Hand-over note after the visit to the parts warehouse

The customer moves pallets between a packing hall and low racks, and can't find drivers for the late shift. They want a driverless pallet stacker that staff can also take over and lead on foot. We expect to sell about 100 a year.

**Load.** 1,400 kg, centred 600 mm from the fork face, with 2,844 mm of lift. A full lift with that load may take 22 s.

**Pallets.** Euro pallets, 800 x 1,200, entered from the short end. The two openings are 227 mm wide, either side of a 145 mm block. They are 100 mm high and open to the floor.

**Room.** With everything that sticks out, and ready for automatic work:
- 950 mm wide, for the gangways
- 2,450 mm long, for the turning bays
- 2,350 mm high with the forks down, for a door between the halls
- 1,250 kg at most without load, battery included, for the upper floor

**Duty.** Ten pallets an hour for eight hours. Each means a 100 m round trip, half of it loaded, and up to one full lift. It may then stand on charge for eight hours. Empty, it should reach 1.3 m/s. It must stop within 15 mm of the planned spot at a pallet.

**Surroundings.** Indoors, dry, on level concrete. People walk in the same aisles, so ISO 3691-4 applies. Anyone standing beside it must be able to stop it.

**Money.** The truck should cost us about 25,000 euros to build. Tooling is to be written off over the first 300 trucks, at no more than 200 euros each.

How it is made, and by whom, is open.

---

The load is 1,400 kg x 9.81 = 13.7 kN, 600 mm ahead of the fork face. Everything below follows from carrying that 2.8 m up on a narrow, light truck.

**1. Legs that share the pallet's openings**
- A counterbalanced truck has no legs. Its body could be 1,300 mm long, which puts its centre of mass about 550 mm behind the front axle. With the load 700 mm ahead of that axle, it needs 1,400 x 700 / 550 = 1,780 kg just to balance. The limit is 1,250.
- Legs outside the pallet, each with an 85 mm wheel between 15 mm cheeks, need 800 + 2 x 115 = 1,030 mm, before any clearance. The limit is 950.
- So the legs go into the pallet, under the forks. Each fork is a folded channel, 180 wide and 1,150 long, with its top at 86 mm. It straddles a leg 120 wide whose top is at 78.
- Each load wheel carries about 8 kN, 0.91 m ahead of the mast's seat, so the leg sees 7.3 kN m. Solid S355 bar, 120 x 50, takes it at 146 MPa. A tube with 8 mm walls would see about 200.

**2. A high lift behind a low door**
- A single-stage mast would stand about 3.3 m high. Two stages, with leaf chains that double the inner mast's 1,422 mm stroke, fit under the door.
- Two cylinders of 35 bore stand outside the uprights. With about 120 kg of carriage and 130 kg of inner mast, they push (2 x 1,520 + 130) x 9.81 = 31 kN. On 1,924 mm² that is 161 bar, and the relief valve opens at 200.
- The pump's 9 l/min lifts the forks at 156 mm/s.
- The 30 mm rods stand 1.5 m out of their glands. Taken as pinned, one buckles at 37 kN and carries 15.5.

**3. Rollers that hold the load upright**
- The load hangs 690 mm ahead of the chains, and the carriage's rollers are 315 mm apart. Each of the four carries 13.7 x 690 / 315 / 2 = 15 kN.
- At full lift the mast's own rollers are 291 mm apart and carry about the same. That sets the 14 mm webs and flanges of the S355 channels.
- The head rollers run between flat bars welded to the inner uprights. Each sits on a pin held by a fitted screw, so that the inner mast can go in first and come out again. The screw's 25 mm spigot takes the load at 31 MPa in shear.

**4. Two wheels at the back**
- The load wheels are only 380 mm apart. With one central drive wheel, the empty truck would balance inside a triangle just 56 mm to each side of its centre of mass.
- The drive wheel therefore stands 165 mm to the left, and a sprung castor 245 mm to the right. That gives about 170 mm.

**5. Driving and steering**
- Rolling at 2% of 2,400 kg takes 470 N, or 54 N m at the 230 mm wheel. Starting at 0.3 m/s² takes 137. A 1.5 kW motor through 20.9:1 gives 110 rated and 300 peak, and 1.5 m/s.
- Turning the standing wheel takes about 5 kN x 0.6 x 30 mm = 90 N m. The steering gear motor gives 33 x 80 / 17 = 155 at the ring gear.
- A four-point slewing ring carries the drive unit. Its seat is milled in a plate that is screwed in, so that no weld warps it.

**6. A shift's energy in a short body**
- A pallet takes about 34 Wh: 21 for a full lift at 24 V x 175 A, and 13 for the driving. The controls take 204 W at most. Eight hours need 4.4 kWh.
- Twelve lead-acid cells of 250 Ah hold 6 kWh, or 4.8 down to 20%. Eight hours of charging suits them, so the cost aim rules out lithium.
- The battery stands across the truck, 208 mm deep. Lengthwise it would add 366 mm and break the length limit.

**7. Seeing people, and stopping for them**
- The navigation laser stands above the closed mast. A second scanner under it dips 30 degrees into the path. A safety laser looks through a slit in the bumper, over a switch edge.
- One safety module feeds the contactor, the brake and the hydraulic blocking valve. A stop therefore ends driving, steering, lifting and lowering.
- A switch on the mast is on only over the first 150 mm of its stroke. With the forks above 300 mm, or travelling forks first, the truck is held to 0.3 m/s.

**8. Handing over to a person**
- A tiller commands the steering motor through a sensor. A gas spring raises it.
- A proximity switch brakes the truck when the arm is upright or right down.

**9. A hundred a year**
- The tooling budget is 60,000 euros. An injection mould for a hood 800 mm wide would use it up alone, so the hood is ABS, vacuum-formed over one male tool.
- The structure is laser-cut, folded and welded, which needs jigs but no dies.
- Only the tiller head's shells are moulded. The widest, the guard, is 438 mm across, and its two halves share one tool.

**Making**
- Laser-cut plate: chassis, plate ties, carriage and bumper. Fitted dowel and pin holes are reamed.
- Sawn stock: legs, uprights, hollow ties, rails, and the cylinders' barrels and rods. The rails are bevelled for full-penetration welds and dressed flush.
- Sand castings: gear housing and tiller pedestal in iron, turret in aluminium.
- Turned: pins, shafts, pistons and the cylinders' end fittings. The spur gears are also hobbed.
- Bought: motors, brake, power pack, bevel gears, slewing ring, bearings, wheels, chains, cells, lasers and controls.

**Cables and hoses**
- The hoses end in burst valves at the cylinders' feet.
- The harness is tied to the left cylinder. The fork sensors' cable runs in a groove of a chain pulley.
- The tiller's cable passes through its hollow spindle. The drive unit's cables hang in a loop.

**Assembly and service**
1. Weld the chassis and screw in the drive plate, then fit the load wheels and castor.
2. Fit the electrical panel, the slewing ring, the gearbox from below, its motor from above, and the power pack.
3. Slide the carriage into the inner mast and that into the outer one. Add head rollers, cylinders and chains.
4. Stand the mast on the legs, on two dowels, and bolt it from the forks' side.
5. Lower in the battery. Add bumper, hood, tiller, control box and lasers.
6. Calibrate, and test every stop.

The cells lift out singly. The whole tray comes out only after the control box is unscrewed, which I accept because it is charged in place.

**Check against the brief**
The model still has the fork roots unstrengthened, and it lacks the safety lasers that are called for below, both beside the forks and for travelling forks first.
- Load and lift: 1,400 kg at 600 mm and 2 x 1,422 = 2,844 mm, met by calculation for static strength; fatigue is still open. Missed with a full, evenly loaded pallet: the screws on the sensor guard's face stop its goods 51 mm from the fork face, so its middle is 651 mm out, and for the fork roots' sake it may weigh only 1,400 x 600 / 651 = 1,290 kg. Before release the roots must be strengthened for 1,400 kg at 651 mm, 8.5% more bending, without raising their wedges; mast, rollers and legs have to be worked out again for it. Side stability at full height is to be tested.
- Lift time: 18 s against 22, met.
- Pallet entry: met. The forks, 180 mm wide and 560 across, leave 27.5 mm to the pallet's middle block and 19.5 to the outer ones. They are 86 mm high, and the wedges at their roots stay under 100 mm as far as a pallet reaches.
- Width: 860 mm over the stop buttons, met. The lasers still to be added must keep within 950.
- Length: 2,193 mm of 2,450 with the tiller upright, met.
- Height: 2,120 mm of 2,350, met.
- Mass: about 1,000 kg of 1,250, met. My piece-by-piece sum runs some 110 kg higher and still passes.
- Speed: 1.5 m/s against 1.3, met.
- Ten pallets an hour: 100 m at 1.5 m/s and an 18 s lift take 85 of the 360 s for each. Lowering, turning and creeping up to pallets must fit into the rest, to be timed.
- Shift: a tenth in hand on paper, less what the added lasers draw, to be tested. Charging in eight hours is to be tested.
- Stopping within 15 mm: to be tested. If the laser's plinth is taken off, it must be calibrated again.
- Leading on foot: met, by the tiller and its thumb switches.
- Stop within reach: met beside the body, with a button on each side. Missed beside the fork tips, which are 1.4 m from the nearest button. No button can stand there, so before release safety lasers must cover both sides of the forks out to the tips, and stop the truck for anyone beside them.
- ISO 3691-4: missed when travelling forks first, the rest to be tested. No safety laser looks toward the forks, so that way the truck relies on its 0.3 m/s limit. No truck may be released to work among people until safety lasers watch this path too, and stop it for anyone there. How they see past a pallet, and with the forks down, yet let the truck drive up to its pallets and racks, has to be worked out, and they cost money and perhaps width.
- Cost and tooling: not costed. Before release the parts must be priced against 25,000 euros a truck, and the moulds, patterns, hood tool and jigs against the 60,000. Laser-cut weldments, the vacuum-formed hood, lead-acid cells and the shared guard tool serve them.

Weak spots:
- The fork roots work hard. I estimate 140 MPa at the heel's weld and 190 at the corners of the leg's notch, both to be tested for fatigue.
- The welded roller tracks also need a fatigue test. So do the legs' welds at the mast wall, where most of the 146 MPa comes and goes with every load; their life has to be worked out first.
- The legs spring about 8 mm at full load, so with a load on, the truck must travel with its forks raised clear of them. While the pallet sensor is on, the computer must therefore let it drive only with the forks right down, under a pallet that stands on the floor, or at least 50 mm up. This interlock isn't in the model yet; it must be added before release, and hold when the truck is led on foot too.

design.py (build123d, millimetres) builds the pieces and their assembly, and ends with product, the parts list, where each made piece names the folder of its shop programs. Its other words: bodies: what moves as one, the first standing still; joins: how the copies of a body hold; joints: a tree, each at 0 in the pose drawn; stops: copies that meet at the end of a range; loops: pins that close a linkage; couples: gears, screws, belts and cables; rolls: how it runs on the floor; cables: drawn only; order: each copy with the way it comes from, and how far; show: about six seconds of the product at work; along: threaded on before the wire is fixed; carries: the load of its use; yearly: how many are made in a year; spec: the ratings, loads, sizes and flows of such a product; drives: what moves each axis; tools: tool points with their payload. Part 1 of 7:

FILE: design.py
"""Driverless walkie pallet stacker, 1400 kg, 2844 lift. x runs across, y toward the fork tips from the fork face, z up."""
import math
from functools import cache

from build123d import *


MAST_STROKE = 1422
MAST_UP = 715  # the forks stand twice as far up
TILLER_TURN = 35

# Chassis
HALF_W = 400
PLATE = 8
BAY = HALF_W - PLATE  # half the width between the side panels
SKIRT_Z = 33  # ground clearance
PANEL_BACK, PANEL_HEEL_Z, PANEL_BACK_TOP = -110, 72, 738
PANEL_TOP, PANEL_FRONT, PANEL_R = 815, -620, 125
PANEL_HOLES, PANEL_HOLE_D = [(-187, 342), (-491, 342)], 22  # for lashing hooks
WALL_RELIEF, FRAME_RELIEF = (60, 35), (44, 20)  # long and deep: room for a hook behind those holes
WHEEL_HATCH, WHEEL_HATCH_D = (-560, 143), 70  # reaches the wheel nuts
NOSE_Y, NOSE_R, NOSE_SWEEP = -850, 170, 20
RIM_Z, RIM_W, RIM_BACK = 270, 40, -646
BULKHEAD_Y, BULKHEAD_TOP = -415, 795  # drive bay to battery bay
BULKHEAD_NECK, BULKHEAD_LIP, BULKHEAD_TONGUE, BULKHEAD_R = 280, 50, 128, 10  # the hood's seat
WAY_X, WAY_D, SMALL_WAY_D, HOSE_Z, HARNESS_Z = 345, 36, 20, (511, 395), 600  # cable and hose ways
HARNESS_D, HARNESS_TIES_Z = 12, (770, 940, 1110)  # up the left cylinder
WALL_Y, WALL_T, WALL_Z = -180, 12, (62, 740)  # the wall that carries the mast
BAND_T, BAND_HALF, BAND_Z, BAND_GAP = 5, 320, 545, 8  # stiffens the wall under the mast's middle tie
WALL_WAY, UNION_WAY_D, UNION_WINDOW = (-364, 620), 28, (312, -262)  # for the harness, the hose unions and their spanner
DECK_Z, DECK_T = 308, 15
DECK_TOP = DECK_Z + DECK_T
DECK_EDGE = [(BAY, BULKHEAD_Y), (BAY, -612), (330, -712), (200, -772), (50, -806)]
DECK_WAY = (95, -660)
# The drive plate lies level with the deck and bears upward on a frame. It is screwed in, so that no weld warps the slewing ring's seat
DRIVE_PLATE_X, DRIVE_PLATE_Y, DRIVE_PLATE_GAP = (-332, -33), (-760, -420), 2
DRIVE_PLATE_NOSE = [(DRIVE_PLATE_X[1], -667), (-126, DRIVE_PLATE_Y[0]), (-200, DRIVE_PLATE_Y[0]), (DRIVE_PLATE_X[0], -690)]
DRIVE_PLATE_SCREWS = [(-52, -440), (-52, -530), (-66, -676), (-140, -738), (-240, -715), (-305, -680), (-316, -436), (-205, -440)]
FRAME_LAP = [(-10, BULKHEAD_Y), (-10, -660, 10), (-82, -724, 20), (-82, -798, 5)]  # its edge on the deck
LEG_X, LEG_W, LEG_H, LEG_R, LEG_TOP = 190, 120, 50, 3, 78  # solid bar
LEG_END, LEG_TIP, CHEEK_T, BRIDGE_L = 630, 825, 15, 30
LOAD_Y, LOAD_D, LOAD_W, AXLE_D = 740, 85, 85, 20
FLOOR_TOP = LEG_TOP + PLATE

# Hood: its inside, in sections across the truck: x, top, foot of the wall, front of the ledge, shoulder radius, flare of the skirt
HOOD_ROWS = [(0, 866, -731, -838, 170, 0), (100, 866, -726, -832, 170, 0), (200, 866, -708, -814, 170, 0), (280, 866, -688, -786, 168, 0),
             (330, 864, -673, -750, 164, 2), (360, 855, -661, -710, 155, 8), (380, 840, -647, -672, 143, 18), (400, 817, -622, -626, 125, 30)]
HOOD_STATIONS = [*range(0, 340, 20), 338, 353, 366, 377, 386, 394, 400]
HOOD_T, HOOD_BACK, HOOD_LEAN, HOOD_FALL = 4.5, -420, 3, 2
LEDGE_KNEE, LEDGE_DROP = 388, 76
SCOOP_W, SCOOP_DEEP, SCOOP_TOP, SCOOP_FADE = 235, 94, 810, 220
DISH_W, DISH_DEEP, DISH_ANGLE = 60, 6, 20  # a dish for the hand runs from the battery switch down the shoulder
POCKET_X, POCKET_Z, POCKET_W, POCKET_H, POCKET_Y = -205, 680, 135, 85, -662
GAUGE_X, GAUGE_D, KEY_X, BUTTON_HOLE = -235, 40, -178, 22.5
NOTCH_W = 168  # the hood lifts off over the turret
HOOD_SCREWS = [(x, 24) for x in (-190, -65, 65, 190)]  # on the bulkhead's lip
KNOB_ALONG, SEAL_T, SEAL_FREE = 100, 2, 2.5  # the hood's seal: squeezed and as cut

# Battery lid
LID_T, LID_HALF, LID_LENGTH, LID_TONGUE, LID_TAIL = 2, 396, 216, 11, 12
LID_R, LID_SHOULDER, LID_SLANT, LID_FOLD_R = 50, 45, 20, 6  # each side is rolled to the hood's shoulder, runs on straight and is folded down
LID_Y, LID_RISE, LID_CROWN = -205, 13, 40
LID_SLOPE = math.degrees(math.atan2(PANEL_TOP - PANEL_BACK_TOP, PANEL_BACK - HOOD_BACK))
LID_Z = PANEL_BACK_TOP + (PANEL_BACK - LID_Y) * math.tan(math.radians(LID_SLOPE)) + LID_RISE / math.cos(math.radians(LID_SLOPE))

# Bumper
BUMPER_T, BUMPER_Y, BUMPER_BACK, BUMPER_R, BUMPER_SWEEP = 4, -1036, -421, 50, 46
BUMPER_Z, BUMPER_DECK_T, BUMPER_DECK_BACK = (58, 217), 3, -715
SLIT_Z, SLIT_BACK, LIP_W = (78, 128), -725, 28
BUMPER_BOLTS = [(y, z) for y in (-450, -600) for z in (84, 195)]
LEDGE_T, LEDGE_W, LEDGE_X, LEDGE_BACK = 6, 24, 60, -800  # carries the deck
BUMPER_SCREW_ANGLES = (12, 28, 44)  # along the bow
SCANNER_Y, SCANNER_PITCH = -972, 60
BRACE_T, BRACE_R, BRACE_W, BRACE_BACK, BRACE_TAB = 6, 10, 70, -915, 36  # under the obstacle laser and up its blind side
EDGE_LEAD_D, EDGE_LEAD_X, EDGE_CLIP_Y, EDGE_CLIP_Z = 4, 11, -985, 115  # the switch edge's lead follows the brace
EYE_Z, EYE_W, EYE_H = 174, 22, 54  # the infrared sensor's window

# Mast
MAST_Y, WEB = -95, 14
OUTER_X, OUTER_DEEP, OUTER_FLANGE, OUTER_Z = 342, 130, 50, (85, 1880)
INNER_X, INNER_DEEP, INNER_FLANGE, INNER_TOP = 289, 100, 50, 1890
TRACK_W, TRACK_T, TRACK_FOOT = 35, 12, 195  # two rails on each inner upright's back take the head roller
TRACK_BEVELS = (4, 6)  # 45 degree weld bevels on the track's side and outside, with a root face of 2 between them
TRACK_GAP, TRACK_L = INNER_DEEP - 2 * WEB, INNER_TOP - TRACK_FOOT
MAST_BACK, INNER_BACK = MAST_Y - OUTER_DEEP / 2, MAST_Y - INNER_DEEP / 2
TIE_T, TIE_END, MID_TIE_Z, MID_TIE_W, MAST_BOLT_X, MAST_BOLT_PITCH = 20, 110, 685, 56, 270, 56
BOTTOM_TIE_Z = LEG_TOP + TIE_END / 2  # the mast stands on the legs
MAST_DOWEL_D = 12  # one in each bolted tie sets the mast plumb
HEAD_TIE_Z, HEAD_TIE_H, BOX_TIE_Z, TIE_DEEP, TIE_WALL = 1690, 100, 1520, 50, 8
HEAD_TOP = HEAD_TIE_Z + HEAD_TIE_H / 2
HOIST_Z, HOIST_D, HOIST_W, HOIST_T = 1768, 20, 42, 10  # two shackles under a spreader hoist the truck, which hangs 1.3 degrees off plumb
INNER_TIE_Z, INNER_TIE_HALF, INNER_TIE_T = (212, 307), 255, 10  # it ends short of the reference switch's face
TOP_TIE_T, TOP_TIE_BACK, TOP_TIE_THROAT = 25, -262, -160
FOOT_T, FOOT_X = 15, 277
GUARD_T, GUARD_Y, GUARD_TOP = 5, (-108, -52), 740
ROLLER_W, ROLLER_BORE, ROLLER_RACE, ROLLER_HUB, ROLLER_PLAY = 34, 35, 55, 24, 0.5
PIN_SEAT, PIN_SHOULDER, ROLLER_SHIM = 25, 2.5, 2  # a pack of shims each side of a hub; they are moved across for 0.5 of side play
ROLLER_SEAT = PIN_SHOULDER + ROLLER_SHIM
ROLLER_CLIP = ROLLER_SEAT + ROLLER_HUB + ROLLER_SHIM
MAST_ROLLER_Z, HEAD_ROLLER_Z, FORK_ROLLER_Z = 137, 1850, (115, 430)  # at the inner mast's foot, at the outer mast's head, on the carriage
HEAD_SPIGOT, HEAD_RELIEF, HEAD_SCREW_L, HEAD_SCREW_KEY = 8, (13, 4), 46, (12, 10)  # a head roller's fitted screw: its spigot's length in the pin, thread relief, length and socket
CHAIN_X, CHAIN_D, PULLEY_R, PULLEY_RIM, PULLEY_Z, PULLEY_W, PULLEY_X = 186, 14, 47.5, 109, 1830, 48, 160
MAST_ANCHOR_L, FORK_ANCHOR_L, CHAIN_TAKE_UP = 150, 140, 60  # the fork anchors draw down by 3% of the chain
ANCHOR_Y = MAST_BACK - TIE_DEEP / 2
PULLEY_Y = ANCHOR_Y + PULLEY_R
FORK_ANCHOR_Y, FORK_ANCHOR_Z = PULLEY_Y + PULLEY_R, 190
FEED_X, FEED_D, FEED_CLIP_Z = 166, 6, 1720  # the fork sensors' cable: clipped at both ends, and kept in the pulley's side groove by the top tie
LUG_T, ANCHOR_EDGE = 20, CHAIN_X - 28
MARK_X, MARK_Z, MARK_H, MARK_DEEP, MARK_PAD = (-342, -262), 1264, 102, 35, (44, 8)  # the reference switch
MARK_FACE_X, MARK_FACE_D = -272, 16  # its face is 3 from the flag
FLAG_W, FLAG_T, FLAG_OVER, LOW_STROKE = 25, 12, 20, 150  # the flag covers the face from the lowest stroke to LOW_STROKE, and nowhere else

# Lift cylinders
RAM_X, RAM_Y, BARREL_D, BORE_D, ROD_D = 368, -110, 45, 35, 30
RAM_FOOT_H, PORT_Z, BARREL_TOP, COLLAR_D, COLLAR_H = 60, 122, 1765, 50, 40
GLAND_THREAD, GLAND_IN, GLAND_HEAD, PISTON_H = 42, 28, 10, 60
PORT_D, PORT_PITCH, PORT_SPOT, PORT_FACE = 13.16, 1.337, 24, 19  # G1/4, on a spot face
PORT_SEAL, PISTON_SCREW_SEAL = (13.74, 20.57, 2.03), (12.7, 18, 1.5)  # bonded seals G1/4 and M12
VENT_D, VENT_Z = 3, 11  # lets the rod side breathe
ROD_FOOT = BARREL_TOP + COLLAR_H - GLAND_IN - MAST_STROKE
RAM_EYE_Z, RAM_EYE_T, RAM_EYE_EAR, RAM_EYE_PITCH = (1295, 1742), 15, 9, 112
LEAD_IN, LEAD_IN_ANGLE, ROD_REGISTER, GUIDE_STRIP = 0.5, 15, (20, 5), (32, 9.7)
LEAD_IN_L = LEAD_IN / math.tan(math.radians(LEAD_IN_ANGLE))

# Fork carriage: 180 x 1150 forks, 560 across, for Euro pallets
FORK_W, FORK_L, FORK_T, FORK_R, FORK_TOP, FORK_DEEP = 180, 1150, 5, 10, 86, 64
FORK_TAPER, FORK_NOSE, FORK_NOSE_DEEP = 900, 40, 38
FORK_WINDOW, FORK_SLIT = (660, 820, 100), (612, 630, 100)
RIB_T, RIB_GAP, RIB_L = 12, 126, 860
HEEL_W, HEEL_L, HEEL_T, HEEL_NOSE = 140, 200, 15, 3  # a wedge on each fork's root; it stays under a pallet's 100 opening up to the sensor guard
HEEL_LAND = 2  # the root face under its weld bevel
DOUBLER_T, DOUBLER_X, DOUBLER_TOP = 15, (90, 282), 170  # behind each root, round the notch for the leg
SOLE_Z, SOLE_END = FORK_TOP - FORK_NOSE_DEEP, 1075  # a plate closes each fork to a box from the ribs to the tip sensor
LEAD_TUBE_D, LEAD_TUBE_WALL, LEAD_TUBE_Z = 8, 1, 60  # for the tip sensors' leads
BACK_T, BACK_HALF, BACK_TOP, BACKREST_HALF, BACKREST_TOP = 25, 385, 315, 300, 512
BACK_NOTCH_Z, BACK_NOTCH_DEEP, BACK_WINDOW = (148, 173), 25, 210
SIDE_X, SIDE_T = 216, 20
SWITCH_W, SWITCH_Z, SWITCH_OUT, SWITCH_T = 130, (70, 240), 45, 3
FLAP_W, FLAP_T, FLAP_TOP, FLAP_KNEE, FLAP_L, FLAP_ANGLE, STRIP_H, STRIP_T = 110, 0.8, 238, 210, 137, 12, 24, 3  # the pallet presses the flap up to the sensor
TIP_SENSOR_Y = 1095

# Control box
BOX_HALF, BOX_Y, BOX_Z, BOX_T, BOX_R = 398, -385, (1373, 1633), 2, 42
CARRIER_T, CARRIER_TOP, CARRIER_TAIL = 4, 1702, -140
CARRIER_Y = MAST_BACK - TIE_DEEP - CARRIER_T
CARRIER_BOLTS = [(s * x, z) for s in (-1, 1) for x, z in ((330, BOX_TIE_Z), (150, 1668))]
DOOR_BACK, DOOR_SCREWS_X, DOOR_SCREW_Y, LATCH_Z = -335, (-250, 250), -368, 1393
SCREEN_Z, SCREEN_W, SCREEN_H = 1520, 214, 156
BUTTON_X, BUTTON_Z = 163, (1566, 1473)
END_Y, STOP_Z, FLASHER_Z = -269, 1430, 1536
STACK_AT, AERIALS = (-338, -275), [(-372, -310), (372, -310)]
PLINTH_T, PLINTH_HALF, PLINTH_TOP, PLINTH_FRONT, PLINTH_SKIRT = 4, 135, 1800, -338, 1705
PLINTH_BOLTS = [(x, ANCHOR_Y + dy) for x in (-106, 106) for dy in (-8, 8)]
PLINTH_DOWELS = [(x, ANCHOR_Y) for x in (-80, 80)]
PLINTH_SLOT = (8, 6.2)  # long and wide: the second dowel only keeps the plinth from turning
PLINTH_FOOT, PLINTH_RELIEF = 38, 6
TOWER_T, TOWER_HALF, TOWER_Y, TOWER_TOP, TOWER_CHIN, TOWER_FOOT = 2, 80, (-495, -290), 2030, 1885, -345
TOWER_WAY = (0, -308)  # for the lasers' cables
TOWER_BOLTS = [(x, y) for x in (-64, 64) for y in (-301, -318)]
LASER_Y, LASER_PITCH, LEVEL_R = -431, 84, 46
HIGH_SCANNER_AT, HIGH_SCANNER_DIP, CHIN_WINDOW = (18, -434, 1889), 30, (96, 8, 140)  # its scan plane dips into the path ahead
WIRE_AT = (25, -272)

# Tiller, about its swivel axis; -y is toward the operator
TILLER_Y, PEDESTAL_W, PEDESTAL_TOP, SPINDLE_D = -754, 148, 345, 25
PEDESTAL_BOLTS = [(x, y) for x in (-48, 48) for y in (-36, 30)]
YOKE_Z, YOKE_T, YOKE_R, YOKE_HALF, YOKE_BACK = 346.5, 5, 7.5, 35, 60
PIVOT_Y, PIVOT_Z, PIVOT_D, ARM_LEAN, ARM_SWING = -42, 385, 16, 4, 80
STOP_ARM, STOP_D, EYE_PIN_D = 26, 10, 8
SPINDLE_HEAD, YOKE_REAR, YOKE_TOP = (44, 8), 26, PIVOT_Z + 26
TILLER_RANGE, SWIVEL_PIN_R, SWIVEL_PIN_D, SWIVEL_PIN_Z, SWIVEL_GROOVE = 90, 40, 12, (340, 354), (14, 6.5)  # the swivel's stop
LOBE_R, DRIVE_ZONE, ARM_SWITCH_R, ARM_SWITCH_ANGLE, ARM_SWITCH_L = 48, (10, 70), 43, 20, 22  # led by hand, the truck brakes with the arm outside this zone
SPRING_FOOT, SPRING_HEAD = (-15, -17), (8, 205)  # the gas spring's eyes, from the pivot
ARM_W, ARM_DEEP, ARM_WALL, ARM_CORNER = 90, 50, 2.5, 10
ARM_START, ARM_STRAIGHT, ARM_R, ARM_BEND, ARM_TAIL = 40, 215, 900, 15, 70
FOOT_PLATE_T, FOOT_PLATE_X = 6, 36.5
# Turret, in sections up its axis: z, half width, half depth, y of the middle
TURRET_ROWS = [(349, 74, 73, 0), (390, 78, 75.5, 0.5), (430, 81, 77, 2), (490, 77, 70, 6), (535, 68, 60, 10), (568, 56, 46, 13), (588, 40, 28, 16)]
TURRET_T, TURRET_SLOT, TURRET_SCREWS_X, TURRET_SCREW_Z = 4.5, 94, (-14, 14), 385
GRIP_Z, GRIP_D, GRIP_BAR_D, LINER_HALF, COLUMN_HALF, HEAD_DEEP = 226, 28, 12, 197, 38, 50

# Drive unit, about the steering axis at the floor; the wheel's axle runs along x
DRIVE_AT, WHEEL_D, WHEEL_W = (-165, -595), 230, 90
AXLE_Z = WHEEL_D / 2
SPUR_M, INPUT_TEETH, SPUR_TEETH = 1.5, 18, 94
BEVEL_M, PINION_TEETH, CROWN_TEETH, BEVEL_FACE, BEVEL_SHIFT = 2.5, 12, 48, 19, 0.35
STEER_M, RING_TEETH, STEER_TEETH, STEER_REDUCER = 3, 80, 17, 64
OFFSET = SPUR_M * (INPUT_TEETH + SPUR_TEETH) / 2  # of the upright shaft
TRAY_Z, TRAY_FLOOR, TRAY_TOP, TRAY_R, TRAY_WALL, GEAR_LID_T = 235, 243, 270, (68, 87), 12, 14.5
GEAR_LID_TOP = TRAY_TOP + GEAR_LID_T
GEAR_LID_SLOT = (7, 6.04)  # long and wide: the second dowel only keeps the lid from turning
NECK, CHAMBER_D, CHAMBER_X, COVER_D, COVER_PCD = (35, 56), 132, (54, 128), 168, 150
FLARE, FLARE_Z = (57, 80), 202  # the neck widens away from the wheel to the tray's walls
GREASE_LEVEL, FILLER_ANGLE, GREASE_WAY_D, GREASE_DRAIN, BREATHER_AT = 256, -22.5, 8, (0, -48), (128, 42)
CARTRIDGE_D, CARTRIDGE_Z, CARTRIDGE_FLANGE, CARTRIDGE_PCD, CARTRIDGE_ANGLES = 58, 181, 92, 76, (65, 115, 245, 295)
WHEEL_BEARING, COVER_BEARING, PINION_BEARING = (35, 72, 18.25, 17, 15), (30, 62, 17.25, 16, 14), (20, 47, 15.25, 14, 12)  # 30207, 30206, 30204
SEAL_X, CUP_X, CROWN_X, WHEEL_FACE, STUD_PCD = 15, 22, (70, 112), -16, 76
CROWN_KEY, CROWN_KEY_DEEP, CROWN_KEY_X = (10, 8, 40), 5, 90.3  # DIN 6885
SHIM_T = 0.5  # shims are chosen on assembly for the bevel gears' mesh and the wheel bearings' preload
SPIGOT_DEEP, O_RING, O_GROOVE = 9, (128, 2), (128.8, 2.7)  # the cover's O-ring is squeezed 20%
PINION_CUP_Z, SPUR_Z, SPUR_NUT_Z = (193.25, 218), (251, 267), 259
INPUT_BEARING, INPUT_BEARING_Z, INPUT_TOP, INPUT_KEY_Z = (20, 47, 14), 281, 402, 384  # 6204, as in the load wheels
INPUT_SEAT = INPUT_BEARING[0] + 0.012  # m5
RING_Z, HUB_D, DECK_BORE = (287, 305), 134, 160
SLEW_BORE, SLEW_D, SLEW_H, SLEW_INNER_PCD, SLEW_OUTER_PCD = 90, 210, 25, 112, 187
SLEW_Z = DECK_TOP - 3  # in a recess of the drive plate
SLEW_INNER_ANGLES, SLEW_OUTER_ANGLES = [22.5 + 45 * k for k in range(8)], [15 + 30 * k for k in range(12)]
MOTOR_Z, MOTOR_D, MOTOR_L, MOTOR_FLANGE, MOTOR_PCD, MOTOR_PILOT, HUB_SINK = 365, 146, 190, 180, 164, 80, 11
BRAKE_D, BRAKE_L, BRAKE_PCD = 128, 57, 112
STEER_ANGLE, SENSOR_ANGLE, STOP_R, STOP_ANGLE = 139.5, 189, 150, 97
GEARMOTOR_PILOT, GEARMOTOR_PITCH, STEER_PINION_Z, SENSOR_PILOT, SENSOR_PINION_Z = 40, 62, (286, 306), 20, (279, 302)
CASTOR_AT, CASTOR_D, CASTOR_W, CASTOR_TRAIL, CASTOR_PITCH = (245, -580), 140, 50, 40, (105, 80)

# Battery, hydraulics and electrics
CELL, CELLS, POST_Y, POST_H = (47, 198, 548), 12, 60, 18  # 2 PzS 250
TRAY_T, BATTERY_L, BATTERY_W, BATTERY_H, BATTERY_Y = 4, 574, 208, 604, -299
PUMP_AT, PUMP_BLOCK, PUMP_Z = (235, -490), (130, 150, 60), 496
PANEL_T, PANEL_X, PANEL_Z = 10, (-322, 155), (435, 775)
CONTROLLER, STEER_UNIT, CONTACTOR, FUSE_BOX = (45, 525, 200, 150), (-240, 690, 140, 100), (-115, 700, 76, 70), (90, 690, 110, 40)  # x, z, width, height
SAFETY_UNIT, RELAY = (-125, 540, 110, 90), (-20, 690, 70, 36)
PLUG_AT, PLUG_W, PLUG_T, PLUG_L, PLUG_NOSE, SOCKET_L, PLUG_POLES = (337.5, 560), 91, 44, 60, 50, 140, 44  # the plug stands beside the battery, which lifts out past it
POWER_WAY_Z, APRON_WAY_Z = (765, 665), 170
COMPUTER, RADIO = (-210, 1545, 210, 130), (-255, 1425, 100, 60)
RAIL_X, RAIL_Z, RAIL_L = 170, 1470, 300
PLUG_ROW, BUTTON_PLUGS, SENSOR_PLUG, FLASHER_PLUGS, STACK_PLUG, SUPPLY_PLUG, BUS_PLUG = 26, (-38, -30), 0, (11, 37), 24, 36, -40  # on the interface board
BOARD_AT, BOARD_SIZE, BOARD_PITCH, BOARD_T, BOARD_R, BOARD_RISE = (215, 1578), (110, 70), (100, 60), 1.6, 3, 8
BALL_TIGHT, CUP_TIGHT, PIN_TIGHT, DOWEL_TIGHT = 0.025, 0.04, 0.02, 0.01  # how far seats are undersize: ball bearings N7, taper cups R7, m6 pins in steel, m6 dowels in iron
DOWEL_SLIP = 0.02  # how far a hole that slips over an m6 dowel is oversize
CLINCH = {4: (5.4, 7.9, 2), 5: (6.4, 8.7, 2), 6: (8.7, 11, 4)}  # hole, body, height


# Modelling aids

UP = (Align.CENTER, Align.CENTER, Align.MIN)
CUT = Mode.SUBTRACT
PITCH = {3: 0.5, 4: 0.7, 5: 0.8, 6: 1, 8: 1.25, 10: 1.5, 12: 1.75, 16: 2}  # ISO coarse threads
CLEAR = {3: 3.4, 4: 4.5, 5: 5.5, 6: 6.6, 8: 9, 10: 11, 12: 13.5, 16: 17.5}
TAP_DRILL = {3: 2.5, 4: 3.3, 5: 4.2, 6: 5, 8: 6.8, 10: 8.5, 12: 10.2, 16: 14}
COUNTERSINK = {12: 27, 16: 36}
X, Y, Z = Vector(1, 0, 0), Vector(0, 1, 0), Vector(0, 0, 1)


def sin(degrees):
    return math.sin(math.radians(degrees))


def cos(degrees):
    return math.cos(math.radians(degrees))


def tan(degrees):
    return math.tan(math.radians(degrees))


def polar(r, degrees, centre=(0, 0)):
    return centre[0] + r * cos(degrees), centre[1] + r * sin(degrees)


def at(point, z_dir=Z, x_dir=None):
    """The place at a point whose z axis is z_dir."""
    z_dir = Vector(z_dir).normalized()
    return Location(Plane(Vector(point), x_dir or (Y if abs(z_dir.X) > 0.9 else Y.cross(z_dir) if abs(z_dir.Y) < 0.9 else X), z_dir))


def block(x0, x1, y0, y1, z0, z1, mode=Mode.ADD):
    with Locations(((x0 + x1) / 2, (y0 + y1) / 2, (z0 + z1) / 2)):
        Box(abs(x1 - x0), abs(y1 - y0), abs(z1 - z0), mode=mode)


def round_bar(d, z0, z1, spots=((0, 0),), mode=Mode.ADD):
    with Locations(*[(x, y, min(z0, z1)) for x, y in spots]):
        Cylinder(d / 2, abs(z1 - z0), align=UP, mode=mode)


def holes(d, spots):
    """Holes right through, along z."""
    with Locations(*spots):
        Hole(d / 2, 3000)


def drilled(d, depth, places):
    """Holes that enter at these places, against their z axes."""
    with Locations(*places):
        Cylinder(d / 2, depth, align=(Align.CENTER, Align.CENTER, Align.MAX), mode=CUT)


def pointed(d, depth, places):
    """Blind holes that end in the drill's point."""
    drilled(d, depth, places)
    with Locations(*[place * Pos(0, 0, -depth) for place in places]):
        Cone(0, d / 2, 0.3 * d, align=(Align.CENTER, Align.CENTER, Align.MAX), mode=CUT)


def tapped(size, depth, places):
    """Blind tapped holes, drilled three pitches deeper."""
    drilled(size, depth, places)
    drilled(TAP_DRILL[size], depth + 3 * PITCH[size], places)


def countersunk(size, places):
    """Holes right through for countersunk screws, which enter at these places."""
    with Locations(*places):
        CounterSinkHole(CLEAR[size] / 2, COUNTERSINK[size] / 2, 30, 90)


def outline(*corners, mode=Mode.ADD):
    """Adds a polygon to the sketch; a corner's third number rounds it."""
    points, ends, edges = [Vector(c[0], c[1]) for c in corners], [], []
    for k, corner in enumerate(corners):
        here = points[k]
        back, on = (points[k - 1] - here).normalized(), (points[(k + 1) % len(points)] - here).normalized()
        r, half = corner[2] if len(corner) > 2 else 0, back.get_angle(on) / 2
        ends.append((here + back * (r / tan(half)), here + on * (r / tan(half))))
        if r:
            edges.append(Edge.make_three_point_arc(ends[k][0], here + (back + on).normalized() * (r / sin(half) - r), ends[k][1]))
    edges += [Edge.make_line(ends[k - 1][1], ends[k][0]) for k in range(len(ends)) if (ends[k - 1][1] - ends[k][0]).length > 1e-6]
    face = Face(Wire(edges))
    add(face if face.normal_at().Z > 0 else -face, mode=mode)


def mirrored(*half):
    """The corners of an outline that is the same left and right."""
    return [*half, *[(-c[0], *c[1:]) for c in half[::-1] if c[0]]]


def turned(*profile):
    """Revolves a profile of (diameter, z) about z; a corner's third number chamfers it."""
    points, corners = [Vector(c[0] / 2, c[1]) for c in profile], []
    for k, corner in enumerate(profile):
        sides = (points[k - 1], points[(k + 1) % len(points)])
        corners += [points[k] + (p - points[k]).normalized() * corner[2] for p in sides] if len(corner) > 2 else [points[k]]
    revolve(Face(Wire.make_polygon([(p.X, 0, p.Y) for p in corners])), Axis.Z)


def bend(sheet, a, b, angle, t, r):
    """Adds a bend along the edge a to b of the sheet on that plane (its metal lies to the right), and gives the plane of the flange."""
    start, end = sheet.from_local_coords(a), sheet.from_local_coords(b)
    hinge = Axis(start + sheet.z_dir * (t + r if angle > 0 else -r), (end - start) * math.copysign(1, angle))
    revolve(Face(Wire.make_polygon([start, end, end + sheet.z_dir * t, start + sheet.z_dir * t])), hinge, abs(angle))
    turn = lambda v: v.rotate(Axis((0, 0, 0), hinge.direction), abs(angle))
    return Plane(hinge.position + turn(start - hinge.position), end - start, turn(sheet.z_dir))


def flange(sheet, a, b, angle, t, r, length, corner=0):
    """A bend and its plain flange; gives the flange's plane."""
    plane, width = bend(sheet, a, b, angle, t, r), math.dist(a, b)
    with BuildSketch(plane) as leg:
        outline((0, 0), (width, 0), (width, length, corner), (0, length, corner))
    extrude(leg.sketch, t)
    return plane


BOW_FLAT = 12


def bow_radius(half_w, front, corner_r, sweep, back):
    return (half_w - BOW_FLAT * cos(sweep) - corner_r * (1 - sin(sweep))) / sin(sweep)


def bow(half_w, front, corner_r, sweep, back, inset=0, mode=Mode.ADD):
    """Adds the plan of a bowed front: one large arc, a short flat, a corner and a straight side each way."""
    flat, big = BOW_FLAT, bow_radius(half_w, front, corner_r, sweep, back)
    centre = (half_w - corner_r, front + big - (big - corner_r) * cos(sweep) + flat * sin(sweep))
    a, b = polar(big - inset, sweep - 90, (0, front + big)), polar(corner_r - inset, sweep - 90, centre)
    m, c, d = polar(corner_r - inset, sweep / 2 - 45, centre), polar(corner_r - inset, 0, centre), (half_w - inset, back)
    edges = [Edge.make_three_point_arc((-a[0], a[1]), (0, front + inset), a), Edge.make_line(d, (-d[0], back))]
    for s in (1, -1):
        side = lambda p: (s * p[0], p[1])
        edges += [Edge.make_line(side(a), side(b)), Edge.make_three_point_arc(side(b), side(m), side(c)), Edge.make_line(side(c), side(d))]
    face = Face(Wire(edges))
    add(face if face.normal_at().Z > 0 else -face, mode=mode)


def behind(y):
    """Takes away all of the sketch that lies beyond y."""
    with Locations((0, y)):
        Rectangle(2000, 2000, align=(Align.CENTER, Align.MIN), mode=CUT)


def ease(t):
    """0 below 0, 1 above 1, and a smooth step between."""
    t = min(max(t, 0), 1)
    return t * t * (3 - 2 * t)


def smooth(points):
    return Edge.make_spline(points, parameters=list(range(len(points))))


def corners(centre, pitch):
    return [(centre[0] + s * pitch[0] / 2, centre[1] + k * pitch[1] / 2) for s in (1, -1) for k in (1, -1)]


def ears(unit, count=4):
    """The screw holes of a bought box that is given as x, z, width, height."""
    x, z, w, h = unit
    return corners((x, z), (w - 14, h - 14)) if count == 4 else [(x + s * (w / 2 - 7), z) for s in (1, -1)]


# Hole patterns that two pieces share

STEER_SPAN = STEER_M * (RING_TEETH + STEER_TEETH) / 2
STEER_AT, ANGLE_AT = polar(STEER_SPAN, STEER_ANGLE, DRIVE_AT), polar(STEER_SPAN, SENSOR_ANGLE, DRIVE_AT)
STEER_STOPS = [polar(STOP_R, s * STOP_ANGLE, DRIVE_AT) for s in (1, -1)]
GEARMOTOR_SCREWS = [polar(GEARMOTOR_PITCH / math.sqrt(2), STEER_ANGLE + 45 + 90 * k, STEER_AT) for k in range(4)]
ANGLE_SCREWS = [polar(25, SENSOR_ANGLE + s * 90, ANGLE_AT) for s in (1, -1)]
CASTOR_BOLTS = corners(CASTOR_AT, CASTOR_PITCH)
READER_X = 42
READER_SCREWS = [(READER_X, TILLER_Y + s * 13) for s in (1, -1)]
PUMP_BOLTS = [(PUMP_AT[0] + s * 48, PUMP_Z + PUMP_BLOCK[2] / 2) for s in (1, -1)]
PANEL_SCREWS = [(x, z) for x in (PANEL_X[0] + 14, -85, PANEL_X[1] - 14) for z in (PANEL_Z[0] + 12, PANEL_Z[1] - 14) if (x, z) != (PANEL_X[1] - 14, PANEL_Z[0] + 12)]
PLUG_SCREWS, POWER_WAYS = [(PLUG_AT[0], PLUG_AT[1] - dz) for dz in (70, 120)], [(WAY_X, z) for z in POWER_WAY_Z]
BULKHEAD_WAYS = [(WAY_X, HOSE_Z[0]), (-WAY_X, HOSE_Z[1]), (-WAY_X, HARNESS_Z)]
ISOLATOR_SCREWS = [(s * 32, KNOB_ALONG) for s in (1, -1)]
UNIT_SCREWS = ears(CONTROLLER) + ears(STEER_UNIT) + ears(CONTACTOR, 2) + ears(FUSE_BOX, 2) + ears(SAFETY_UNIT, 2) + ears(RELAY, 2)
COMPUTER_SCREWS, RADIO_SCREWS = ears(COMPUTER), ears(RADIO, 2)
RAIL_SCREWS = [(RAIL_X + s * (RAIL_L / 2 - 10), RAIL_Z) for s in (1, -1)]
BOARD_SCREWS, BOARD_HOLES = corners(BOARD_AT, BOARD_PITCH), corners((0, 0), BOARD_PITCH)
P_CLIP_T, P_CLIP_W, P_CLIP_WIDE, P_CLIP_LINER, P_CLIP_BEND, P_CLIP_LEGS = 0.8, 12, 14.4, 1.5, 1.5, 1.8
P_CLIP_REACH, P_CLIP_WRAP = {4: 11, 6: 11.5}, {4: (3.21, 268), 6: (4, 275)}  # by the cable's size: from it to the screw; the liner's straight run and its arc
P_CLIP_RISE = {d: P_CLIP_T + P_CLIP_LINER + d / 2 for d in P_CLIP_REACH}


# Chassis: plates are sketched in the truck's own (y, z), (x, z) or (x, y)

NOSE = (HALF_W, NOSE_Y, NOSE_R, NOSE_SWEEP, PANEL_FRONT)
BUMPER = (HALF_W + BUMPER_T, BUMPER_Y, BUMPER_R, BUMPER_SWEEP, BUMPER_BACK)
MAST_BOLTS = [(s * MAST_BOLT_X, z + k * MAST_BOLT_PITCH / 2) for z in (BOTTOM_TIE_Z, MID_TIE_Z) for s in (1, -1) for k in (1, -1)]
LIP_TOP = HOOD_ROWS[0][1] - SEAL_T
LIP_START = BULKHEAD_Y - BULKHEAD_R - (BULKHEAD_R + PLATE) * sin(HOOD_FALL)
# The top of the bulkhead's lip, on which the hood lies: its x is the truck's -x, its y runs toward the nose
LIP = Plane((0, LIP_START, LIP_TOP + (LIP_START - HOOD_BACK) * tan(HOOD_FALL)), -X, (0, -sin(HOOD_FALL), cos(HOOD_FALL)))


def lip_place(x, along, rise=0):
    return LIP.location * Pos(-x, along, rise)


@cache
def make_side_panel():
    front = lambda z: PANEL_FRONT + (z - LEDGE_KNEE) * tan(HOOD_LEAN) + 2
    shoulder = PANEL_TOP - (HOOD_BACK - front(PANEL_TOP)) * tan(HOOD_FALL)
    with BuildPart() as panel:
        with BuildSketch():
            outline((PANEL_BACK, PANEL_HEEL_Z, 8), (PANEL_BACK, PANEL_BACK_TOP, 12), (HOOD_BACK, PANEL_TOP), (front(shoulder), shoulder, PANEL_R),
                    (front(300), 300, 45), (RIM_BACK, RIM_Z), (RIM_BACK, RIM_Z - PLATE), (PANEL_FRONT, RIM_Z - PLATE), (PANEL_FRONT, SKIRT_Z), (BULKHEAD_Y, SKIRT_Z, 300))
        extrude(amount=PLATE)
        holes(PANEL_HOLE_D, PANEL_HOLES)
        holes(WHEEL_HATCH_D, [WHEEL_HATCH])
        holes(8, BUMPER_BOLTS)
    return panel.part


@cache
def make_apron():
    with BuildPart() as apron:
        with BuildSketch():
            bow(*NOSE)
            bow(*NOSE, inset=PLATE, mode=CUT)
        extrude(amount=RIM_Z - PLATE - SKIRT_Z)
        drilled(SMALL_WAY_D, 30, [at((0, NOSE_Y - 5, APRON_WAY_Z - SKIRT_Z), -Y)])
    return apron.part


@cache
def make_nose_rim():
    with BuildPart() as rim:
        with BuildSketch():
            bow(*NOSE)
            bow(*NOSE, inset=RIM_W, mode=CUT)
            behind(RIM_BACK)
        extrude(amount=PLATE)
    return rim.part


@cache
def make_nose_post():
    """Stands between the rim and the deck's tongue, under the tiller."""
    rim_edge = NOSE_Y + RIM_W
    with BuildPart() as post:
        with BuildSketch():
            outline((rim_edge - 14, RIM_Z), (rim_edge, RIM_Z), (rim_edge + 28, DECK_Z - 10), (rim_edge + 28, DECK_Z), (rim_edge - 14, DECK_Z))
        extrude(amount=DECK_T)
    return post.part


@cache
def make_bulkhead():
    """Seen from the drive bay, which is its +z side."""
    bend_z = LIP.origin.Z - (BULKHEAD_R + PLATE) * cos(HOOD_FALL)
    with BuildPart() as wall:
        with BuildSketch():
            outline(*mirrored((BAY, SKIRT_Z + 2), (BAY, BULKHEAD_TOP, 8), (BULKHEAD_NECK, BULKHEAD_TOP, 10), (BULKHEAD_NECK, bend_z)))
        extrude(amount=PLATE)
        holes(WAY_D, BULKHEAD_WAYS)
        holes(SMALL_WAY_D, POWER_WAYS)
        holes(6, PANEL_SCREWS)
        holes(8, PUMP_BOLTS)
        lip = bend(Plane.XY, (-BULKHEAD_NECK, bend_z), (BULKHEAD_NECK, bend_z), 90 + HOOD_FALL, PLATE, BULKHEAD_R)
        top = lip.shift_origin(lip.origin + X * BULKHEAD_NECK)
        with BuildSketch(top):
            outline(*mirrored((BULKHEAD_NECK, 0), (BULKHEAD_NECK, BULKHEAD_LIP, 8), (50, BULKHEAD_LIP, 10), (50, BULKHEAD_TONGUE, 12)))
        extrude(amount=PLATE)
        entry = lambda spots: [top.location * Pos(x, y) * Rot(180, 0, 0) for x, y in spots]
        drilled(6, PLATE, entry(HOOD_SCREWS))
        drilled(5, PLATE, entry(ISOLATOR_SCREWS))
        drilled(20, PLATE, entry([(0, KNOB_ALONG)]))
    return wall.part


def hook_relief(side, middle, long, deep):
    """The corners of a notch in an edge that is welded to a side panel."""
    edge, floor, r = side * BAY, side * (BAY - deep), 0.75 * deep
    return [(edge, middle - long / 2), (floor, middle - long / 2, r), (floor, middle + long / 2, r), (edge, middle + long / 2)]


@cache
def make_mast_wall():
    low, high = WALL_Z
    notch = [(LEG_X - LEG_W / 2, low), (LEG_X - LEG_W / 2, LEG_TOP), (LEG_X + LEG_W / 2, LEG_TOP), (LEG_X + LEG_W / 2, low)]
    with BuildPart() as wall:
        with BuildSketch():
            outline(*mirrored(*notch, (BAY, low), *hook_relief(1, PANEL_HOLES[0][1], *WALL_RELIEF), (BAY, high)))
        extrude(amount=WALL_T)
        holes(12, MAST_BOLTS)
        holes(MAST_DOWEL_D - PIN_TIGHT, [(0, BOTTOM_TIE_Z), (0, MID_TIE_Z)])
        holes(UNION_WAY_D, [(s * RAM_X, PORT_Z) for s in (1, -1)])
        holes(WAY_D, [WALL_WAY])
        holes(CLEAR[6], PLUG_SCREWS)
    return wall.part


@cache
def make_wall_band():
    """Its upper edge follows the middle tie, with room for the weld."""
    waist, ends = (MID_TIE_Z - wide / 2 - BAND_GAP for wide in (MID_TIE_W, TIE_END))
    with BuildPart() as band:
        with BuildSketch():
            outline(*mirrored((BAND_HALF, BAND_Z, 10), (BAND_HALF, ends, 10), (MAST_BOLT_X - 26, ends, 10), (MAST_BOLT_X - 56, waist, 10)))
        extrude(amount=BAND_T)
    return band.part


@cache
def make_battery_floor():
    with BuildPart() as floor:
        with BuildSketch():
            outline(*mirrored((BAY, BULKHEAD_Y + PLATE), (BAY, UNION_WINDOW[1]), (*UNION_WINDOW, 10), (UNION_WINDOW[0], WALL_Y - WALL_T)))
        extrude(amount=PLATE)
        holes(30, [(x, BATTERY_Y) for x in (-80, 0, 80)])  # drains
    return floor.part


@cache
def make_battery_stop():
    with BuildPart() as stop:
        Box(20, 120, 12, align=UP)
    return stop.part


@cache
def make_deck():
    side, corner = [(x + DRIVE_PLATE_GAP, y - DRIVE_PLATE_GAP) for x, y in DRIVE_PLATE_NOSE[:2]]
    with BuildPart() as deck:
        with BuildSketch():
            outline(*mirrored(*DECK_EDGE[:2], *[(*c, 20) for c in DECK_EDGE[2:]]))
            outline((side[0], 0), (*side, 20), (*corner, 10), (corner[0], NOSE_Y), (-HALF_W, NOSE_Y), (-HALF_W, 0), mode=CUT)
        extrude(amount=DECK_T)
        holes(10, CASTOR_BOLTS)
        holes(PEDESTAL_BOSS + 8, [(0, TILLER_Y)])
        holes(8, [(x, TILLER_Y + y) for x, y in PEDESTAL_BOLTS])
        holes(WAY_D, [DECK_WAY])
        holes(4, READER_SCREWS)
    return deck.part


@cache
def make_drive_frame():
    """Laps the deck, and reaches the bulkhead and the left side panel."""
    left = [(-x, y) for x, y in DECK_EDGE]
    with BuildPart() as frame:
        with BuildSketch():
            outline(*FRAME_LAP, (*left[3], 20), (*left[2], 20), left[1], *hook_relief(-1, PANEL_HOLES[1][0], *FRAME_RELIEF), left[0])
            for angle, width in ((STEER_ANGLE, 110), (SENSOR_ANGLE, 68)):  # room for the steering motor and the angle sensor
                with Locations(polar(STEER_SPAN / 2, angle, DRIVE_AT)):
                    SlotCenterToCenter(STEER_SPAN, width, rotation=angle, mode=CUT)
        extrude(amount=DECK_T)
        holes(SLEW_D + 4, [DRIVE_AT])
        holes(CLEAR[10], DRIVE_PLATE_SCREWS)
    return frame.part


@cache
def make_drive_plate():
    """Carries the slewing ring and both of its pinions at their centre distances."""
    with BuildPart() as plate:
        with BuildSketch():
            outline(*[(x, DRIVE_PLATE_Y[1], 8) for x in DRIVE_PLATE_X], *[(*c, 25) for c in DRIVE_PLATE_NOSE])
        extrude(amount=DECK_T)
        holes(DECK_BORE, [DRIVE_AT])
        drilled(SLEW_D, DECK_TOP - SLEW_Z, [Pos(*DRIVE_AT, DECK_T)])
        holes(8, [polar(SLEW_OUTER_PCD / 2, a, DRIVE_AT) for a in SLEW_OUTER_ANGLES])
        holes(12 - PIN_TIGHT, STEER_STOPS)
        holes(GEARMOTOR_PILOT, [STEER_AT])
        holes(6, GEARMOTOR_SCREWS)
        holes(SENSOR_PILOT, [ANGLE_AT])
        holes(4, ANGLE_SCREWS)
        holes(10, DRIVE_PLATE_SCREWS)
    return plate.part


@cache
def make_leg():
    with BuildPart() as leg:
        with BuildSketch():
            RectangleRounded(LEG_W, LEG_H, LEG_R)
        extrude(amount=LEG_END - BULKHEAD_Y - PLATE)
    return leg.part


@cache
def make_leg_cheek():
    with BuildPart() as cheek:
        with BuildSketch():
            outline((LEG_END, LEG_TOP - LEG_H), (LOAD_Y - 50, 18, 100), (LOAD_Y + 35, 18, 30), (LEG_TIP, 40, 10), (LEG_TIP, LEG_TOP, 6), (LEG_END, LEG_TOP))
        extrude(amount=CHEEK_T)
        holes(AXLE_D, [(LOAD_Y, LOAD_D / 2)])
        drilled(8, LEG_TOP - LOAD_D / 2, [at((LOAD_Y, LEG_TOP, CHEEK_T / 2), Y)])  # for the axle's set screw
    return cheek.part


@cache
def make_leg_bridge():
    with BuildPart() as bridge:
        Box(LEG_W - 2 * CHEEK_T, BRIDGE_L, CHEEK_T, align=UP)
    return bridge.part


@cache
def make_lid_lug():
    with BuildPart() as lug:
        with BuildSketch():
            outline((LID_Y - 40, LID_Z - 70), (LID_Y + 2, LID_Z - 70), (LID_Y + 2, LID_Z - 30), (LID_Y + 9, LID_Z - 20), (LID_Y + 9, LID_Z + 7, 7), (LID_Y - 12, LID_Z + 7, 10), (LID_Y - 40, LID_Z - 30))
        extrude(amount=PLATE)
        holes(6, [(LID_Y, LID_Z)])
    return lug.part


# Covers

def hood_row(x):
    """The hood's section sizes at x, on smooth curves through HOOD_ROWS."""
    rows = [(-HOOD_ROWS[1][0], *HOOD_ROWS[1][1:]), *HOOD_ROWS]
    k = max(i for i in range(1, len(rows) - 1) if rows[i][0] <= abs(x))
    a, b, c, d = rows[k - 1], rows[k], rows[k + 1], rows[min(k + 2, len(rows) - 1)]
    h = c[0] - b[0]
    t = (abs(x) - b[0]) / h
    slope = lambda before, here, after, i: (after[i] - before[i]) / (after[0] - before[0]) * (here[i] != before[i])
    return [(1 + 2 * t) * (1 - t) ** 2 * b[i] + t * t * (3 - 2 * t) * c[i] + h * t * (1 - t) ** 2 * slope(a, b, c, i) + h * t * t * (t - 1) * slope(b, c, d, i) for i in range(1, len(a))]


@cache
def hood_inside(x):
    """Points down the hood's inside at x: top, shoulder with the switch's dish, wall with the tiller's scoop and the dial pocket, ledge and skirt."""
    top, foot, nose, r, flare = hood_row(x)
    wall = lambda z: foot + (z - LEDGE_KNEE) * tan(HOOD_LEAN) + 2
    cz = top - (HOOD_BACK - wall(top - r) - r) * tan(HOOD_FALL) - r
    cy = wall(cz) + r / cos(HOOD_LEAN)
    roof = [(y, top + (y - HOOD_BACK) * tan(HOOD_FALL)) for y in (HOOD_BACK + 15 + (cy - HOOD_BACK - 15) * k / 4 for k in range(4))]
    dished = lambda a: r - DISH_DEEP * ease((1 - abs(x) / DISH_W) * 2) * ease((1 - abs(a - HOOD_FALL - DISH_ANGLE) / DISH_ANGLE) * 1.5)
    shoulder = [polar(dished(a), 90 + a, (cy, cz)) for a in (HOOD_FALL + (90 - HOOD_FALL - HOOD_LEAN) * k / 12 for k in range(12))]
    front = [(wall(z), z) for z in (cz + r * sin(HOOD_LEAN) + (LEDGE_KNEE - cz - r * sin(HOOD_LEAN)) * k / 14 for k in range(14))]
    scoop = lambda z: SCOOP_DEEP * ease(1 - abs(x) / SCOOP_W) * ease((SCOOP_TOP - z) / SCOOP_FADE)
    pocket = lambda z: ease((1 - abs(x - POCKET_X) / POCKET_W) * 2.1) * ease((1 - abs(z - POCKET_Z) / POCKET_H) * 1.7)
    line = roof + [(y + scoop(z) + (POCKET_Y - y - scoop(z)) * pocket(z), z) for y, z in shoulder + front]
    back = wall(LEDGE_KNEE) + scoop(LEDGE_KNEE)
    line += [(back + (nose - back) * ease(t), LEDGE_KNEE - LEDGE_DROP * (0.4 + 3.2 * (t - 0.5) ** 3 + 0.2 * t)) for t in (k / 15 for k in range(16))]
    line += [(nose - 0.5 * k - flare * (k / 4) ** 2, LEDGE_KNEE - LEDGE_DROP - 12 * k) for k in range(1, 6)]
    return [Vector(x, y, z) for y, z in line]


def hood_normal(x, j):
    here = hood_inside(x)
    return (here[min(j + 1, len(here) - 1)] - here[max(j - 1, 0)]).cross(hood_inside(x + 0.5)[j] - hood_inside(x - 0.5)[j]).normalized()


def hood_outside(x):
    """The same points one wall further out, again in the plane at x."""
    out = []
    for j in range(len(hood_inside(x))):
        source = x
        for _ in range(5):
            spot = hood_inside(source)[j] + hood_normal(source, j) * HOOD_T
            source = round(source + x - spot.X, 1)
        out.append(Vector(x, spot.Y, spot.Z))
    return out


HOOD_SECTIONS_X = [-x for x in HOOD_STATIONS[:0:-1]] + HOOD_STATIONS

DIAL_FACE = POCKET_Y - HOOD_T - 0.2  # the pocket's floor is slightly dished


@cache
def make_hood():
    sections = []
    for x in HOOD_SECTIONS_X:
        inner, outer = hood_inside(x), hood_outside(x)
        sections.append(Wire([smooth(outer), Edge.make_line(outer[-1], inner[-1]), smooth(inner), Edge.make_line(inner[0], outer[0])]))
    with BuildPart() as hood:
        add(Solid.make_loft(sections))
        split(bisect_by=Plane.XY.offset(RIM_Z + 1))
        split(bisect_by=Plane.XZ.offset(-HOOD_BACK))
        with BuildSketch(Plane.XY.offset(RIM_Z - 1)):
            with Locations((0, TILLER_Y - NOTCH_W / 2)):
                SlotCenterToCenter(NOTCH_W, NOTCH_W, rotation=90)
        extrude(amount=LEDGE_KNEE - RIM_Z + 7, mode=CUT)
        drilled(CLEAR[6], 20, [lip_place(x, along, 12) for x, along in HOOD_SCREWS])
        drilled(20, 20, [lip_place(0, KNOB_ALONG, 12)])
        drilled(BUTTON_HOLE, 20, [at((x, POCKET_Y - 12, POCKET_Z), -Y) for x in (GAUGE_X, KEY_X)])
    return hood.part


@cache
def make_hood_seal():
    with BuildPart() as seal:
        with BuildSketch():
            outline(*mirrored((BULKHEAD_NECK - 5, 6, 4), (BULKHEAD_NECK - 5, BULKHEAD_LIP - 6, 4)))
        extrude(amount=SEAL_FREE)
        holes(CLEAR[6], HOOD_SCREWS)
    return seal.part


@cache
def make_battery_lid():
    """About its pivot; y runs down the slope toward the mast."""
    rolled, folded = LID_R + LID_T, LID_FOLD_R + LID_T
    flat = LID_HALF - rolled * sin(LID_SHOULDER) - LID_SLANT * cos(LID_SHOULDER) - folded * (1 - sin(LID_SHOULDER))
    drop = LID_CROWN + LID_RISE - rolled * (1 - cos(LID_SHOULDER)) - LID_SLANT * sin(LID_SHOULDER) - folded * cos(LID_SHOULDER)
    top, long = Plane.XY.offset(LID_CROWN - LID_T), LID_LENGTH + LID_TAIL
    with BuildPart() as lid:
        with BuildSketch(top):
            outline(*mirrored((flat, LID_TAIL), (flat, -LID_LENGTH), (flat - 4, -LID_LENGTH), (flat - 10, -LID_LENGTH - LID_TONGUE, 10)))
            with Locations((0, 45 - LID_LENGTH)):
                SlotOverall(110, 28, mode=CUT)  # finger hole and gas vent
        extrude(amount=LID_T)
        for start, end, radii in (((flat, LID_TAIL), (flat, -LID_LENGTH), (LID_TAIL, 0)), ((-flat, -LID_LENGTH), (-flat, LID_TAIL), (0, LID_TAIL))):
            slant = flange(top, start, end, -LID_SHOULDER, LID_T, LID_R, LID_SLANT)
            with BuildSketch(bend(slant, (0, LID_SLANT), (long, LID_SLANT), LID_SHOULDER - 90, LID_T, LID_FOLD_R)):
                outline((0, 0), (long, 0), (long, drop, radii[1]), (0, drop, radii[0]))
            extrude(amount=LID_T)
        drilled(8.3, 2 * LID_HALF, [at((LID_HALF, 0, 0), X)])
    return lid.part


# Bumper

BRACE_Z = SLIT_Z[0] - BUMPER_T - BRACE_T
EDGE_LEAD_Z = BRACE_Z - P_CLIP_RISE[EDGE_LEAD_D]


@cache
def make_bumper_band():
    with BuildPart() as band:
        with BuildSketch(Plane.XY.offset(BUMPER_Z[0])):
            bow(*BUMPER)
            bow(*BUMPER, inset=BUMPER_T, mode=CUT)
        extrude(amount=BUMPER_Z[1] - BUMPER_Z[0])
        block(-500, 500, BUMPER_Y - 10, SLIT_BACK, BUMPER_Z[0], SLIT_Z[1], mode=CUT)  # the obstacle laser looks out between band and rail
        block(-EYE_W / 2, EYE_W / 2, BUMPER_Y - 5, BUMPER_Y + 10, EYE_Z - EYE_H / 2, EYE_Z + EYE_H / 2, mode=CUT)
        drilled(CLEAR[8], 2 * BUMPER[0], [at((BUMPER[0], y, z), X) for y, z in BUMPER_BOLTS])
    return band.part


@cache
def make_bumper_rail():
    with BuildPart() as rail:
        with BuildSketch(Plane.XY.offset(BUMPER_Z[0])):
            bow(*BUMPER[:4], SLIT_BACK)
            bow(*BUMPER[:4], SLIT_BACK, inset=BUMPER_T, mode=CUT)
        extrude(amount=SLIT_Z[0] - BUMPER_Z[0])
        drilled(EDGE_LEAD_D + 2, 10, [at((EDGE_LEAD_X, BUMPER_Y - 2, EDGE_LEAD_Z), -Y)])
    return rail.part


SCANNER_SCREWS = [(s * SCANNER_PITCH / 2, SCANNER_Y + k * SCANNER_PITCH / 2) for s in (1, -1) for k in (1, -1)]
EYE_SCREWS = [(s * 17, BUMPER_Y + 14) for s in (1, -1)]
BUMPER_BOW = bow_radius(*BUMPER)
LEDGE_SCREWS = [polar(BUMPER_BOW - BUMPER_T - LEDGE_W / 2, a - 90, (0, BUMPER_Y + BUMPER_BOW)) for a in BUMPER_SCREW_ANGLES]
BRACE_SCREWS = [(s * 20, BRACE_BACK + BRACE_R + BRACE_TAB - 14) for s in (1, -1)]
BUMPER_DECK_SCREWS = [(s * x, y) for s in (1, -1) for x, y in LEDGE_SCREWS] + BRACE_SCREWS


@cache
def make_bumper_deck():
    with BuildPart() as deck:
        with BuildSketch():
            bow(*BUMPER)
            bow(*NOSE, inset=-1, mode=CUT)
            behind(BUMPER_DECK_BACK)
        extrude(amount=BUMPER_DECK_T)
        holes(CLEAR[5], SCANNER_SCREWS + BUMPER_DECK_SCREWS)
        holes(CLEAR[4], EYE_SCREWS)
    return deck.part


@cache
def make_bumper_ledge():
    """Inside the band's top edge, on the right; turned over, it is the left one."""
    with BuildPart() as ledge:
        with BuildSketch():
            bow(*BUMPER, inset=BUMPER_T)
            bow(*BUMPER, inset=BUMPER_T + LEDGE_W, mode=CUT)
            outline((LEDGE_X, BUMPER_Y), (BUMPER[0], BUMPER_Y), (BUMPER[0], LEDGE_BACK), (LEDGE_X, LEDGE_BACK), mode=Mode.INTERSECT)
        extrude(amount=LEDGE_T)
        holes(5, LEDGE_SCREWS)
    return ledge.part


@cache
def make_bumper_lip():
    with BuildPart() as lip:
        with BuildSketch():
            bow(*BUMPER, inset=BUMPER_T)
            bow(*BUMPER, inset=BUMPER_T + LIP_W, mode=CUT)
            behind(SLIT_BACK - 20)
        extrude(amount=BUMPER_T)
    return lip.part
